**Kick-off: nail nippers for thick toenails**

Foot clinics and older customers at home tell us that ordinary clippers won't open wide enough for thick nails, and that cheap nippers bend or lose their edge. We will make heavy-duty, straight-edged, hand-squeezed nail nippers, 10,000 a year.

**Use**
- The user works the tips round the nail and squeezes. The tool must reopen by itself, and closing it empty should take no more than 6 N at the grip.
- Straight cutting edge of at least 15 mm, which cuts thin paper cleanly along its whole length. Clinics will have it re-honed.
- With the squeeze at the widest part of the handles, the point must deliver at least 2 times the hand force, and the inner end of the edge at least 4.5 times.
- Tips open at least 8 mm, with the handles no more than 80 mm across.
- A 250 N squeeze on a nail anywhere along the edge must leave no permanent set.

**Storage and cleaning**
- It must hold itself shut, also after a 1 m drop, and release with one hand at no more than 50 N. Whatever holds it shut must stay attached and keep out of the way while cutting.
- Shut, it goes into a sterilising pouch: at most 155 mm long, 52 mm wide and 10 mm thick.
- At most 100 g.
- Washed with detergent and steam sterilised at 134 °C, fully assembled. Users may oil it afterwards.

**Cost**
Works cost of 40 dollars or less, tooling spread over the first year.

**Resources**
We are a general hand-tool and instrument works with machining, presswork, forging, casting, heat treatment, welding, grinding and polishing. Regular suppliers cover plastics moulding, wire forms, sintered parts, plating, laser cutting and standard fasteners.

---

**What the hand and the nail ask for**

I take the squeeze 75 mm behind the pivot. A ratio of 2 at the point then allows at most 37.5 mm from pivot to tip, and 4.5 at the inner end of the edge allows at most 16.7 mm. I put the tip at 31 mm and start the edge at 13.6 mm. That gives 17.4 mm of edge and ratios of 75/31 = 2.4 and 75/13.6 = 5.5.

At 250 N the point therefore carries 605 N and the inner end 1,380 N. Hand and nail push each lever the same way, so the pivot takes up to 250 + 1,380 = 1,630 N.

An 8 mm gap at the tips needs about 15 degrees. I stop the jaws at 17 degrees, which gives 2 × 31 × sin 8.5° = 9.2 mm and leaves the handles about 70 mm across.

**A joint that keeps two edges in line**

The edges meet without passing, so sideways play ruins the cut. A lap joint is cheapest. Within the 10 mm thickness limit it has two 5 mm halves whose centres are 5 mm apart, so 1,630 N twists the joint with about 8 N·m, which pulls on the pin's head.

I choose a box joint: one lever passes as a tongue through a slot in the other. The load is central and the pin works in double shear. The head is 9 mm thick, with a 4.4 mm slot, 2.3 mm cheeks and a 4.38 mm tongue, so the side play is 0.02 mm.

A one-piece box would have to be spread, then closed hot round the tongue, pair by pair. The cost target decides against that. I leave the slot open from below, where an ordinary cutter reaches it, and close it with a blanked plate. The plate lies on a square-cornered ledge at each end of the slot; the ledges set its height and back its welds.

The seams slant at 30 degrees. With a square seam, a point of the tongue's shoulder 2 mm from the centre line would drop 1.1 mm toward the cheek at full opening, and the gap is only 0.4 mm.

**Steel that survives the squeeze and the steriliser**

Just behind the head the handle is 5.0 mm wide and 8.8 mm deep. Even as a full rectangle it carries 250 × 59 / (8.8 × 5.0²/6) = 400 MPa. Annealed 420 stainless yields near 350 MPa, so the levers must be hardened right through, not only at the edges. At about 50 HRC, 420 holds an edge and can be passivated for steam and washing.

Thicker handles would be stiffer, but bars 7 mm wide would add about 2 × 8.6 × 100 × 2 × 0.00775 = 27 g and break the mass limit. I stay near 5 mm.

Forging suits these bowed, tapering levers at 10,000 a year. The handle is the same above and below mid depth, so one die shape can serve both levers, turned over. It asks for a flat parting and 7 degrees of draft. Seven scallops, with notches between them, give grip and are sunk in the dies. The head, inner faces, lugs and threads are machined.

**Edges that can be honed again**

The upper faces of the jaws are flat. An R5 hollow under each meets that face at 30 degrees, forming the edge and leaving room for the clipping. The underside slopes up to a tip 0.6 mm thick. Each heel stands back 0.2 mm, so the edges touch first and have metal to lose in honing.

**Two leaves to open the jaws**

A single leaf would take all the travel and slide on the opposite handle. At equal stress it would need half the thickness, and would push a quarter as hard unless it were four times as wide. That is 20 mm in a tool limited to 10 mm.

Two leaves share the travel. Each is hard 301 strip, 5 × 0.7 mm and about 57 mm long, stamped and formed. One tip is a fork and the other a tab, and they rock on each other without a pin. The roots follow the curve of the handles, so one bought M2 × 3 stainless screw holds each without letting it swivel. Formed 16 degrees further than they sit, the leaves should need 4.7 N at the grip when shut and still push with 2.5 N when open. Both are estimates.

**A latch that leaves by itself**

A loose cap gets lost, and a wire bail over the handle ends needs a second hand. I use a bar of 1.5 mm hardened 420, hinged in a slot at the end of the right handle and hooked on a pin in the left one.

The leaves pull the catch pin into the hook with 4.7 × 75/102.8 = 3.4 N. A lip reaches 0.9 mm round the pin, so the bar can't swing off until a squeeze bends the handles together. I estimate 40 N for that. A 1.2 mm stainless spring wire then presses on a cam at the bar's heel and is meant to throw it 99 degrees forward, to rest against the inside of the right handle. Shut, the bar's back stands 1.5 mm behind the handle ends and sets the overall length of 140 mm.

Each handle is filled out behind its slot, which leaves about 1.5 mm of metal there and less only toward the rounded end. A plain taper would leave under 1 mm to take a fall on the handle ends.

**Pins**

The pivot pin is 420, with a hardened 4.97 mm journal and a soft 3.5 mm tail. Its shoulder stands on the plate, so peening the tail can't squeeze the box shut. The tail sees 815 N over 9.6 mm², or 85 MPa. The two 1.5 mm latch pins are soft 304, headed and riveted flush.

**Order of assembly**

1. Lay the tongue in the slot and the plate on its ledges, centre them on a mandrel, and weld the plate while all is soft.
2. Harden and temper the pair, then lap the joint free and gauge its play.
3. Fit and peen the pivot pin. Grind the faces and hollows.
4. Push the latch wire into its socket, slide in the bar against it, hold it with a slave pin and rivet both latch pins.
5. Dress the rivets, hone the edges together, polish and passivate.
6. Screw on the forked leaf, link the tabbed leaf to it and screw that on. Oil and latch.

**Check against the brief**

- Pouch: met, 140 × 46 × 9 mm of the 155 × 52 × 10 mm allowed.
- Mass: met, 86 g of at most 100 g.
- Edge length: met, 17.4 mm for 15 mm.
- Force ratios: met, 2.4 and 5.5 for 2 and 4.5. A hand further forward gets less.
- Opening: met, 9.2 mm at the tips (at least 8) and about 70 mm at the handles (at most 80).
- 250 N without set: missed at the point. I estimate local peaks of 1,280 MPa with the nail near the tip, against a yield near 1,350 MPa, and that margin is thin. A nail under only the last 3 mm takes 250 × 75/29.5 = 636 N. The jaw's section modulus 3 mm behind the tip is about 0.55 mm³, so plain bending there comes to 636 × 1.5/0.55, or about 1,730 MPa. Before release the jaws need more metal where the stress peaks, within the 14 g left. How much has to be worked out along the whole jaw and tried on nails, because a fuller point is harder to work round them.
- Closing force and reopening: to be tested, estimated at 4.7 N against the 6 N limit, with 2.5 N still pushing at full opening.
- Clean cut on paper: to be tested. The 0.02 mm of play depends on lapping every pair, and some pairs will come out too loose. Each has to be gauged after lapping and the loose ones kept back.
- Re-honing: met at the jaws, with 0.2 mm of relief at each heel, but missed at the latch. Once about 0.1 mm is off each edge, the handles can clear the latch's 0.9 mm lip without bending, and a knock may free it. A longer lip is no cure: at 40 N for 0.9 mm, the 50 N limit allows only 0.9 × 50/40 = 1.1 mm. So before release a catch has to be worked out that can be reset after honing and then stays shut through a 1 m drop.
- Release force and 1 m drop: to be tested on new edges. Release is estimated at 40 N. The drop is in real doubt: it brings 0.086 × 9.81 × 1 = 0.84 J, while squeezing the lip clear takes under 40 × 0.0009/2 = 0.02 J, so a blow on the side of a handle may free the bar. The new catch must withstand that too.
- Latch attached and out of the way: attached, met; parking, to be tested. With a dry cam the bar clears its catch but may stop well short, and a finger must park it. That stays open until the cam or its wire is changed so that the bar parks itself dry.
- Washing and steam: to be tested. Every piece is stainless, but the box joint is unsealed and needs opening for washing and a drop of oil afterwards.
- Cost: not costed. All material, work and bought parts, plus tooling spread over 10,000, must be priced against the 40 dollars before release. The shared die shape, open slot, blanked plate, stamped leaves and bought screws serve it.

One more trade-off sits in the latch. Its wire must be formed to about half a degree and its socket held to 0.04 mm, so each latch is tried before riveting. The model still lacks the extra metal in the jaws and the changed latch.

design.py (build123d, millimetres) builds the pieces and their assembly, and ends with product, the parts list, where each made piece names the folder of its shop programs. Its other words: bodies: what moves as one, the first standing still; joins: how the copies of a body hold; joints: a tree, each at 0 in the pose drawn; after: joints that move first; holds_by: the pair that keeps a setting, or hand, or load; flexible: thin and springy; stops: copies that meet at the end of a range; followers: pushed along until they touch; order: each copy with the way it comes from, and how far; show: about six seconds of the product at work; set: formed after fitting; flexes: a piece that bends as the hinge; bends: pressed aside as the other moves; limbs: a latch, tab or flap that bends as part of its piece; yearly: how many are made in a year; spec: the ratings, loads, sizes and flows of such a product; turn: leaves its place by turning; tolerances: datums, sizes and fits that matter, by piece.

FILE: design.py
"""Heavy-duty nail nippers with a box joint, two leaf springs and a folding latch, lying shut and latched."""
from functools import cache
from math import cos, radians, sin, tan

from build123d import *


# Head. A lever's origin is the pivot, at mid depth, and its jaw points to +y.
tip_y, half_width, root_y = 31, 6.3, -14.5
thickness = 9
flank_y, flank_r, flank_angle = 7, 140, 5
seam_y, seam_angle, seam_gap, seam_chamfer = 12.3, 30, 0.4, 0.4
heel_r = 1.1  # inside corners at the heels and at the ends of the cheek
step_y, step_angle, step_slope = -12.4, 25, 40  # where the flat of the head drops to the handle

# Box joint
slot, slot_end, slot_relief, slot_root, tongue_play, root_r = 4.4, 10, 0.4, 0.6, 0.02, 0.5
tongue_r, throat_r, tongue_rear, opening = 1.5, 3.3, -9.2, 17
pivot_d, pivot_play, pivot_head, tail_d, tail_head = 5, 0.03, 6, 3.5, 4.5
ledge_end, plate_play, plate_corner = 11, 0.05, 0.3

# Underside of the jaws
hollow_y, hollow_r, hollow_fillet, edge_angle = 12.6, 5, 1, 30
slope_y, jaw_slope = 13, 25
heel_relief, heel_ramp = 0.2, 0.4  # only the edges meet; the heels stand back right up to the face

# Handles. Rows: y, inner side as forged, crest, half depth
handle_rows = [(-11, -0.5, 6, 4.4), (-16, 0.3, 6.5, 4.4), (-23, 1.9, 8.6, 4.4), (-31, 5.1, 11.8, 4.3),
               (-40, 8.7, 15.5, 4.2), (-49, 12.1, 18.7, 4.2), (-58, 14.6, 21.2, 4.2), (-67, 16.5, 22.6, 4.2),
               (-76, 17.3, 23.1, 4.2), (-85, 16.5, 22.5, 4.2), (-93, 13, 20.7, 4.4), (-101, 7, 18.5, 4.9),
               (-109, 6, 14.9, 5)]  # the last two crests leave metal behind the lug's slot
ridge, inner_round, draft = 2.9, 1.5, 7
grip_start, grip_pitch, scallops = 25.5, 9.5, 7
scallop_r, scallop_depth = 5, 0.6
notch_r, notch_lift, notch_angle = 1.8, 2.8, 47

# Inner face of a handle: from the screw's seat forward to the neck, and back round the lug
seat_at, seat_angle, seat_length = (16.1, -60), 12.5, 8
front_r, shank_angle, shank_length, neck_r, neck_angle = 70, 22, 22.5, 20, 10
bow_r, bow_angle, lug_fillet, lug_angle, lug_r, end_r, end_angle = 60, 33, 3.5, 165, 3.8, 3.5, 45

# Leaves and their screws
leaf_t, leaf_angle, leaf_tip, tail_turn, tail_length = 0.7, 28, 3.3, 8, 1.6
leaf_w, leaf_hole, leaf_corner, fork_w, tab_w = 5, 2.2, 1.2, 2.2, 1.6
leaf_free = 16  # degrees bent further than they sit: 4.7 N at the grip shut, and 2.5 N fully open
screw_head_d, screw_head_h, screw_slot, screw_slot_depth = 3.8, 1.8, 0.5, 0.7
screw_d, screw_pitch, screw_length = 2, 0.4, 3  # ISO metric M2
tap_depth, drill_depth = 2.9, 4.1

# Latch. The bar's origin is its hinge.
bar_centre, bar_r, bar_w, belly_angle = (-10.6, 35.3), 35, 6.5, 13
hinge_x, hinge_y, bar_t, bar_hole, park = 11.6, -102.8, 1.5, 1.6, 99
hook_x, hook_depth, hook_d, hook_lip, hook_roof = -25.8, 2.4, 1.8, 0.9, 12
cam_high, cam_arm, cam_moves = 2.65, 1.35, [(3.7, 45), (1.8, 52), 4]
spur_y, spur_w, spur_gap = -2.2, 1.4, 0.15
lug_slot, lug_floor, floor_angle, saw_r, saw_end = 1.7, 4.05, 25, 12.5, 2
pin_d, pin_hole, pin_head = 1.5, 1.55, 2.3
wire_d, wire_x, wire_y, wire_bends = 1.2, 15.2, -86.1, [(2.4, 75), (5, 19)]
wire_root, wire_knee, wire_tip = 20.8, 3, -1.6
wire_hole, wire_hole_over = wire_d, 0.04  # a push fit: play in the socket comes off the wire's preload
wire_free = -5  # degrees that the unloaded loop stands open

top, tongue, tap_drill = thickness / 2, slot - tongue_play, screw_d - screw_pitch
seat = Location(seat_at, seat_angle)
hinge, lean = Pos(hinge_x, hinge_y), Rot(0, 0, -floor_angle)  # the slot's floor leans with the handle's back
edge_y = hollow_y + hollow_fillet
seam_shift = seam_gap / 2 / cos(radians(seam_angle))
cheek_y, shoulder_y = seam_y - seam_shift, seam_y + seam_shift
shoulder = shoulder_y * cos(radians(seam_angle))
stop_y = (slot_end - half_width * sin(radians(opening))) / cos(radians(opening))  # this corner ends the opening


def way(angle):
    """Unit vector at an angle from +x."""
    return Vector(cos(radians(angle)), sin(radians(angle)))


def crossing(a, a_angle, b, b_angle):
    return Axis(a, way(a_angle)).intersect(Axis(b, way(b_angle)))


def run(start, heading, moves):
    """Tangent edges and their end: a number is a straight, a pair is a radius and a turn to the left."""
    with BuildLine(mode=Mode.PRIVATE) as line:
        for move in moves:
            if isinstance(move, tuple):
                start, heading = JernArc(start, way(heading), *move) @ 1, heading + move[1]
            else:
                start = PolarLine(start, move, heading) @ 1
    return line.edges(), start


def round_corners(sketch, corners):
    for at, r in corners:
        if r:
            fillet(sketch.vertices().sort_by_distance(at)[0], r)


def plan(front, front_angle, front_round, rear, rear_angle, rear_round, relief=heel_relief):
    """Machined outline of a lever with its jaw on the left. The joint ends in a slant at the front and the rear."""
    shank, neck = run(seat_at, 90 + seat_angle, [seat_length / 2, (front_r, shank_angle - seat_angle), shank_length,
                                                 (neck_r, neck_angle - shank_angle)])
    bow, end = run(seat_at, seat_angle - 90, [seat_length / 2, (bow_r, -bow_angle),
                                              (lug_fillet, 90 + bow_angle - seat_angle - lug_angle),
                                              (lug_r, lug_angle), (end_r, end_angle), 20])
    throat = crossing(neck, 90 + neck_angle, (0, rear), -rear_angle)
    heel = crossing((-relief, 0), 90, (0, front), -front_angle)
    with BuildSketch(mode=Mode.PRIVATE) as outline:
        with BuildLine():
            add(shank + bow)
            Polyline(neck, throat, crossing(throat, -rear_angle, (-half_width, 0), 90), (-half_width, flank_y))
            flank = JernArc((-half_width, flank_y), (0, 1), flank_r, -flank_angle)
            TangentArc(flank @ 1, (0, tip_y), tangent=flank % 1)
            ramp = [(0, edge_y), (-relief, edge_y - heel_ramp)] if relief else []
            Polyline((0, tip_y), *ramp, heel, crossing(heel, -front_angle, (half_width, 0), 90),
                     (half_width, root_y), (end.X, root_y), end)
        make_face()
        round_corners(outline, [(heel, front_round), (throat, rear_round), *[(at, heel_r) for at in ramp[1:]]])
    return outline.face()


outer_joint = (cheek_y, seam_angle, heel_r, -cheek_y, seam_angle, heel_r)
inner_joint = (stop_y, 0, tongue_r, tongue_rear, opening, throat_r)
step_planes = [Plane((half_width, step_y, side * top), z_dir=way(step_angle - 90) * sin(radians(step_slope))
                     + Vector(0, 0, side * cos(radians(step_slope)))) for side in (1, -1)]
hollow_centre = Vector(0, top) + way(edge_angle - 90) * hollow_r


def waisted(waist, rim, flare):
    """A round body through the lever's depth that flares toward both faces."""
    with BuildPart(mode=Mode.PRIVATE) as body:
        with BuildSketch(Plane.XZ):
            middle = [(waist, z) for z in sorted({flare - top, top - flare})]
            Polygon((0, -top), (rim, -top), *middle, (rim, top), (0, top), align=None)
        revolve(axis=Axis.Z)
    return body.part


def rivet(d, head):
    """A shank with a 90 degree countersunk head in each face."""
    return waisted(d / 2, head / 2, (head - d) / 2)


@cache
def handle():
    """The right handle as forged: a rounded bar with scallops across its crest and notches along both edges."""
    slope = tan(radians(draft))
    with BuildPart(mode=Mode.PRIVATE) as bar:
        for y, inner, crest, h in handle_rows:
            with BuildSketch(Plane.XZ.offset(-y)):
                with BuildLine():
                    for z in (h, -h):
                        Bezier((crest, 0), (crest - slope * h / 2, z / 2), (crest - ridge / 2, z), (crest - ridge, z))
                        Bezier((crest - ridge, z), (inner + inner_round, z), (inner + slope * h, z * 0.8), (inner, 0))
                make_face()
        loft()
        line = Edge.make_spline([Vector(crest, y) for y, _, crest, _ in handle_rows])
        marks = [(grip_start + k * grip_pitch / 2) / line.length for k in range(2 * scallops - 1)]
        places = [Plane(line @ u, x_dir=(line % u).rotate(Axis.Z, 90), z_dir=(0, 0, 1)).location for u in marks]
        with Locations([p * Pos(scallop_r - scallop_depth, 0) for p in places[::2]]):
            add(waisted(scallop_r, scallop_r + slope * top, top), mode=Mode.SUBTRACT)
        with Locations([p * Rot(flip, notch_angle, 0) * Pos(0, 0, notch_lift)
                        for p in places[1::2] for flip in (0, 180)]):
            Cylinder(notch_r, 2 * thickness, rotation=(0, -90, 0), mode=Mode.SUBTRACT)
    return bar.part


def lever(joint):
    """What both levers share, with the jaw on the left."""
    with BuildPart(mode=Mode.PRIVATE) as part:
        add(handle())
        Box(2 * tip_y, 8 * tip_y, thickness, mode=Mode.INTERSECT)  # the lug is faced level with the head
        with BuildPart():
            Box(2 * half_width, 2 * tip_y, thickness)
            for plane in step_planes:
                split(bisect_by=plane, keep=Keep.BOTTOM)
        extrude(plan(*joint), thickness, both=True, mode=Mode.INTERSECT)
        # Slope under the jaw, and the hollow whose ground roof is the edge's bevel
        with BuildSketch(Plane.YZ):
            Polygon((slope_y, -top), (tip_y, -top), crossing((slope_y, -top), jaw_slope, (tip_y, 0), 90), align=None)
        extrude(amount=half_width, both=True, mode=Mode.SUBTRACT)
        with BuildPart(mode=Mode.SUBTRACT) as hollow:
            with BuildSketch(Plane.XZ.offset(-hollow_y)), Locations(hollow_centre):
                Circle(hollow_r)
                Rectangle(2 * hollow_r, thickness, align=(Align.CENTER, Align.MAX))
            extrude(amount=-tip_y)
            fillet(hollow.edges().group_by(Axis.Y)[0], hollow_fillet)
        # Sawn slot and pin hole of the lug
        with BuildSketch(Plane(hinge * lean)):
            SlotCenterPoint((lug_floor - saw_r, -saw_r), (lug_floor - saw_r, saw_end), 2 * saw_r)
        extrude(amount=lug_slot / 2, both=True, mode=Mode.SUBTRACT)
        with Locations(hinge):
            add(rivet(pin_hole, pin_head), mode=Mode.SUBTRACT)
        # Blind M2 thread for the leaf
        with Locations(seat * Rot(0, -90, 0)):
            Hole(screw_d / 2, tap_depth)
            Hole(tap_drill / 2, drill_depth)
    return part.part


def seam_chamfers(y, start):
    """A V in each face along the two seams that cross the middle line at +y and -y."""
    seam = Plane((0, y), x_dir=way(90 - seam_angle), z_dir=way(-seam_angle)).offset(start)
    with BuildPart(mode=Mode.PRIVATE) as grooves:
        for turn in (0, 180):
            with BuildSketch(Plane(Rot(0, 0, turn) * seam.location)), Locations((0, top), (0, -top)):
                RegularPolygon(seam_chamfer, 4)
            extrude(amount=2 * half_width)
    return grooves.part


def recess(width, length, floor):
    """What a cutter with round corners leaves under a level floor."""
    with BuildPart(mode=Mode.PRIVATE) as room:
        with Locations((0, 0, floor)):
            Box(width, length, thickness, align=(Align.CENTER, Align.CENTER, Align.MAX))
        fillet(room.edges().group_by(Axis.Z)[-1], root_r)
    return room.part


def make_outer_lever():
    """Left jaw, upper cheek of the box and right handle."""
    with BuildPart() as part:
        add(lever(outer_joint))
        add(seam_chamfers(cheek_y, heel_r / 2), mode=Mode.SUBTRACT)
        # Slot of the box, open past the jaw's heel and the handle's root
        add(recess(2 * thickness, 2 * slot_end, slot / 2), mode=Mode.SUBTRACT)
        with Locations((thickness / 2 - slot_relief, slot_end), (slot_root - thickness / 2, -slot_end)):
            add(recess(thickness, 2 * slot_end, slot / 2), mode=Mode.SUBTRACT)
        # A square-cornered ledge at each end of the slot sets the plate's height and backs its weld
        with BuildSketch(Plane.XY.offset(-slot / 2)):
            Rectangle(2 * thickness, 2 * ledge_end)
        extrude(amount=-top, mode=Mode.SUBTRACT)
        add(rivet(pivot_d, pivot_head), mode=Mode.SUBTRACT)
        # Socket of the latch spring, which the bar's heel holds in it
        with Locations(Pos(wire_x, wire_y) * Rot(0, -90, 0)):
            Hole(wire_hole / 2, wire_root - wire_x)
    return part.part


def make_box_plate():
    # A forged box is spread and shut hot; this one is shut by welding in its lower cheek
    with BuildPart() as part:
        with BuildSketch(Plane.XY.offset(-top)) as outline:
            Rectangle(2 * half_width, 2 * (ledge_end - plate_play))
            Rectangle(tip_y, 2 * (shoulder - root_r - plate_play), rotation=-seam_angle, mode=Mode.INTERSECT)
            fillet(outline.vertices(), plate_corner)
        extrude(amount=top - slot / 2)
        add(rivet(tail_d, tail_head), mode=Mode.SUBTRACT)
    return part.part


def make_inner_lever():
    """Right jaw, tongue and left handle."""
    with BuildPart() as part:
        add(lever(inner_joint).mirror(Plane.YZ))
        # Tongue, lapped to its own box, between slanted shoulders with round roots
        with Locations([Rot(0, 0, -seam_angle) * Rot(flip, 0, 0) for flip in (0, 180)]):
            add(recess(tip_y, 2 * shoulder, -tongue / 2), mode=Mode.SUBTRACT)
        # Its stop is chamfered to clear the root of the slot
        with BuildSketch(Plane.YZ.offset(-half_width / 2)), Locations((stop_y, tongue / 2), (stop_y, -tongue / 2)):
            RegularPolygon(root_r, 4)
        extrude(amount=-half_width, mode=Mode.SUBTRACT)
        add(seam_chamfers(shoulder_y, -1), mode=Mode.SUBTRACT)
        Hole(pivot_d / 2)
    return part.part


def make_pivot_pin():
    # The hard journal stands on the plate, so that peening the soft tail neither swells it nor shuts the box
    with BuildPart() as part:
        add(rivet(pivot_d - pivot_play, pivot_head))
        split(bisect_by=Plane.XY.offset(-slot / 2))
        add(rivet(tail_d, tail_head))
    return part.part


def make_lug_pin():
    # Hinge and catch of the latch, peened and dressed flush
    return rivet(pin_d, pin_head)


# A leaf's origin is its screw hole, on the handle's face. The two arms rock on each other at the apex.
leaf_turn = leaf_angle - seat_angle
knee = run((0, 0), 90, [seat_length / 2, (front_r, leaf_turn)])[1]
leaf_arm = Plane(knee, x_dir=way(90 + leaf_turn), z_dir=way(180 + leaf_turn))
arm_root = (seat * leaf_arm.offset(leaf_t).location).position
apex = crossing(arm_root, 90 + leaf_angle, (0, 0), 90)
arm = (apex - arm_root).length
# Half of each tip: along the arm, across it, corner radius
fork = [(arm + leaf_tip, leaf_w / 2, 0.6), (arm + leaf_tip, fork_w / 2, 0.6), (arm, fork_w / 2, 0.4)]
tab = [(arm, leaf_w / 2, 0.4), (arm, tab_w / 2, 0.4), (arm + leaf_tip, tab_w / 2, 0.6)]


def leaf(tip):
    with BuildPart() as part:
        # Root, curved to the handle
        with BuildSketch():
            with BuildLine():
                ends = []
                for t in (0, leaf_t):
                    front, front_end = run((-t, 0), 90, [seat_length / 2, (front_r - t, leaf_turn)])
                    tail, tail_end = run((-t, 0), -90, [seat_length / 2, (bow_r - t, -tail_turn), tail_length])
                    add(front + tail)
                    ends.append((front_end, tail_end))
                for pair in zip(*ends):
                    Line(*pair)
            make_face()
        extrude(amount=leaf_w / 2, both=True)
        fillet(part.edges().filter_by(lambda e: abs(e.length - leaf_t) < 0.01).sort_by(Axis.Y)[:2], leaf_corner)
        Cylinder(leaf_hole / 2, leaf_w, rotation=(0, 90, 0), mode=Mode.SUBTRACT)
        # Straight arm
        corners = [(0, leaf_w / 2, 0), *tip]
        corners += [(s, -z, r) for s, z, r in corners[::-1]]
        with BuildSketch(leaf_arm):
            with BuildLine():
                FilletPolyline([c[:2] for c in corners], radius=[c[2] for c in corners], close=True)
            make_face()
        extrude(amount=leaf_t)
    return part.part


def make_notched_leaf():
    return leaf(fork)


def make_tabbed_leaf():
    return leaf(tab)


def make_spring_screw():
    with BuildPart() as part:
        Cylinder(screw_head_d / 2, screw_head_h, align=(Align.CENTER, Align.CENTER, Align.MIN))
        fillet(part.edges().sort_by(Axis.Z)[-1], screw_slot)
        with Locations((0, 0, screw_head_h)):
            Box(screw_head_d, screw_slot, 2 * screw_slot_depth, mode=Mode.SUBTRACT)
        Cylinder(screw_d / 2, screw_length, align=(Align.CENTER, Align.CENTER, Align.MAX))
    return part.part


def make_latch_bar():
    belly = [Vector(bar_centre) + way(k * belly_angle - 90) * (bar_r + bar_w) for k in (-1, 0, 1)]
    # Hook: its lip reaches round the catch pin, and passes it only when the handles are squeezed
    pocket = Vector((hook_d - pin_d) / 2 - 2 * hinge_x, 0)
    lip = pocket.X - hook_d / 2 + hook_lip
    roof = pocket + way(90 - hook_roof) * hook_d / 2
    hook = [((hook_x, bar_w), 0), ((hook_x, -hook_depth), 1.5), ((lip, -hook_depth), 0.8), ((lip, 0), 0), (roof, 0),
            (roof + way(-hook_roof) * 2, 0.8), (belly[0], 1.2)]
    # Heel: a spur that stops on the slot's floor, and a falling cam by which the spring throws the bar open
    spur_x = lug_floor - spur_gap
    heel = [(belly[2], 0.8)] + [(Vector(at).rotate(Axis.Z, -floor_angle), r) for at, r in (
        ((0.5, -3), 0.9), ((spur_x, spur_y - spur_w), 0.6), ((spur_x, spur_y), 0.6), ((cam_high, spur_y), 0.5),
        ((cam_high, -cam_arm), 0))]
    cam, cam_end = run(heel[-1][0], 90 - floor_angle, cam_moves)
    with BuildPart() as part:
        with BuildSketch() as outline:
            with BuildLine():
                Polyline(cam_end, *[at for at, _ in hook])
                ThreePointArc(belly)
                Polyline([at for at, _ in heel])
                add(cam)
            make_face()
            with Locations(bar_centre):
                Circle(bar_r, mode=Mode.SUBTRACT)
            with Locations(pocket):
                Circle(hook_d / 2, mode=Mode.SUBTRACT)
            round_corners(outline, hook + heel + [((hook_x, 4), 1.5), ((lip, -1), 0.3), ((0, 2), 1.5)])
            Circle(bar_hole / 2, mode=Mode.SUBTRACT)
        extrude(amount=bar_t / 2, both=True)
    return part.part


# The latch spring's origin is the end that sits in the handle. Its tail lies along the slot's floor, on the cam.
loop = run((0, 0), 180, wire_bends)[1]
leg_start, leg_angle = Vector(wire_x, wire_y + loop.Y), 180 + sum(turn for _, turn in wire_bends)
wire_end, knee_turn = (hinge * lean * Pos(cam_high + wire_d / 2, wire_tip)).position, 270 - floor_angle - leg_angle
leg_end = crossing(leg_start, leg_angle, wire_end, leg_angle + knee_turn)
setback = wire_knee * tan(radians(-knee_turn / 2))
wire_moves = [wire_root - wire_x + loop.X, *wire_bends, (leg_end - leg_start).length - setback,
              (wire_knee, knee_turn), (wire_end - leg_end).length - setback]


def make_latch_spring():
    with BuildPart() as part:
        with BuildSketch(Plane.YZ):
            Circle(wire_d / 2)
        sweep(path=Wire(run((0, 0), 180, wire_moves)[0]))
    return part.part


if __name__ == "__main__":
    right, left = Pos(0, 0, top), Pos(0, 0, top) * Rot(0, 180, 0)
    screw, lug_pin = make_spring_screw(), make_lug_pin()
    assembly = Compound(children=[
        right * make_outer_lever(),  # Outer lever-1
        right * make_inner_lever(),  # Inner lever-1
        right * make_box_plate(),  # Box plate-1
        right * make_pivot_pin(),  # Pivot pin-1
        right * seat * make_notched_leaf(),  # Notched leaf-1
        left * seat * make_tabbed_leaf(),  # Tabbed leaf-1
        *[side * seat * Location((-leaf_t, 0, 0), (0, -90, 0)) * screw for side in (right, left)],  # Spring screw
        Pos(hinge_x, hinge_y, top) * make_latch_bar(),  # Latch bar-1
        *[Pos(x, hinge_y, top) * lug_pin for x in (hinge_x, -hinge_x)],  # Lug pin
        Pos(wire_root, wire_y, top) * make_latch_spring(),  # Latch spring-1
    ])

satin, up, down = "satin stainless steel", [0, 0, 1], [0, 0, -1]
blade, soft, springy = "stainless steel 420", "stainless steel 304", "stainless spring steel 301"
flex_y, leaf_flex = 3, 6.3
flex_at = (seat * Pos(-leaf_t / 2, flex_y)).position
neck_y, squeeze = -15, 0.8
product = {
    "name": "Nail nippers",
    "yearly": 10000,
    "pieces": {
        "Outer lever": {"folder": "outer_lever", "material": blade, "finish": satin},
        "Inner lever": {"folder": "inner_lever", "material": blade, "finish": satin},
        "Box plate": {"folder": "box_plate", "material": blade, "finish": satin},
        "Pivot pin": {"folder": "pivot_pin", "material": blade, "finish": satin, "set": True},
        "Lug pin": {"folder": "lug_pin", "material": soft, "finish": satin, "set": True},
        "Notched leaf": {"folder": "notched_leaf", "material": springy, "finish": satin, "flexible": True},
        "Tabbed leaf": {"folder": "tabbed_leaf", "material": springy, "finish": satin, "flexible": True},
        "Latch bar": {"folder": "latch_bar", "material": blade, "finish": satin},
        "Latch spring": {"folder": "latch_spring", "material": springy, "finish": satin, "flexible": True},
        "Spring screw": {"bought": "slotted fillister head screw M2 x 3, stainless A2, thread lock patch for 180 C",
                         "material": soft, "finish": satin,
                         "threads": [{"male": True, "d": screw_d, "pitch": screw_pitch,
                                      "from": [0, 0, 0], "to": [0, 0, -screw_length]}]},
    },
    "bodies": {"outer": ["Outer lever-1"],
               "inner": ["Inner lever-1", "Tabbed leaf-1", "Spring screw-2"], "catch": ["Lug pin-2"],
               "bar": ["Latch bar-1"]},
    # The plate is centred on a stepped mandrel and TIG welded through its depth with 420 wire, while the levers are soft
    "joins": [["Box plate-1", "Outer lever-1", "weld"], ["Pivot pin-1", "Box plate-1", "stake"],
              ["Lug pin-1", "Outer lever-1", "stake"], ["Lug pin-2", "Inner lever-1", "stake"]],
    "joints": [
        {"name": "latch", "type": "hinge", "on": "outer", "moves": "bar", "at": [hinge_x, hinge_y, top], "axis": down,
         "range": [0, park], "after": {"squeeze": squeeze}, "holds_by": ["Latch spring-1", "Latch bar-1"]},
        {"name": "squeeze", "type": "hinge", "on": "inner", "moves": "catch", "at": [-3.8, neck_y, top], "axis": up,
         "range": [0, squeeze], "flexes": "Inner lever-1"},
        {"name": "jaws", "type": "hinge", "on": "outer", "moves": "inner", "at": [0, 0, top], "axis": down,
         "range": [0, opening], "after": {"latch": park}},
    ],
    "stops": [{"joint": "jaws", "at": 0, "between": ["Inner lever-1", "Outer lever-1"]},
              {"joint": "jaws", "at": opening, "between": ["Inner lever-1", "Outer lever-1"]},
              {"joint": "latch", "at": 0, "between": ["Latch bar-1", "Lug pin-2"]},
              {"joint": "latch", "at": park, "between": ["Latch bar-1", "Outer lever-1"]}],
    "limbs": [{"name": name, "of": copy, "box": [[-15, flex_y, -leaf_w], [5, 50, leaf_w]],
               "at": [side * flex_at.X, flex_at.Y, top], "axis": [0, 0, side], "range": [0, leaf_flex],
               "after": {"latch": park, "jaws": opening}}
              for name, copy, side in (("fork", "Notched leaf-1", 1), ("tab", "Tabbed leaf-1", -1))],
    "followers": [{"joint": "fork", "between": ["fork", "tab"], "toward": 1}],
    "bends": [["Latch spring-1", "Latch bar-1"]],

    "order": [
        {"put": ["Outer lever-1"]},
        {"put": ["Inner lever-1"], "from": down, "travel": 15},
        {"put": ["Box plate-1"], "from": down, "travel": 15},
        {"put": ["Pivot pin-1"], "from": up, "travel": 15},
        {"put": ["Latch spring-1"], "from": [-1, 0, 0], "travel": 12},
        {"put": ["Latch bar-1"], "path": [[-1.2, 0, 0], [0, 12, 0]]},
        # A slave pin holds the bar against its spring, and the rivet drives it out. Then the rivets are dressed flush,
        # the edges are honed together, and the pair is polished and passivated
        {"put": ["Lug pin-1", "Lug pin-2"], "from": up, "travel": 15},
        {"put": ["Notched leaf-1"], "from": up, "travel": 15},
        # An offset screwdriver reaches both screws between the handles
        {"put": ["Spring screw-1"], "from": way(180 + seat_angle), "travel": 8},
        # The tab goes into the fork, and its leaf is swung against the handle
        {"put": ["Tabbed leaf-1"], "turn": {"at": [0, apex.Y, top], "axis": up, "angle": 10},
         "path": [way(280 - leaf_angle) * 5, [0, 0, 15]]},
        {"put": ["Spring screw-2"], "from": way(-seat_angle), "travel": 8},
    ],
    "tolerances": {"Outer lever": {"features": [{"at": [wire_root - wire_d, wire_y, 0], "size": [0, wire_hole_over]}]}},

    "spec": {"size": [46, 140, thickness], "grams": 86, "use": "handheld, bathroom, wet", "celsius": [0, 134],
             "drop_mm": 1000, "loads": [{"joint": "jaws", "newtons": 250}]},
    "show": [{"move": {"squeeze": squeeze}, "seconds": 0.4}, {"move": {"latch": park}, "seconds": 0.6},
             *[{"move": {"squeeze": 0, "jaws": k * opening, "tab": k * leaf_flex}, "seconds": 1} for k in (1, 0, 1, 0)],
             {"move": {"squeeze": squeeze}, "seconds": 0.3}, {"move": {"latch": 0}, "seconds": 0.7},
             {"move": {"squeeze": 0}, "seconds": 0.3}],
}
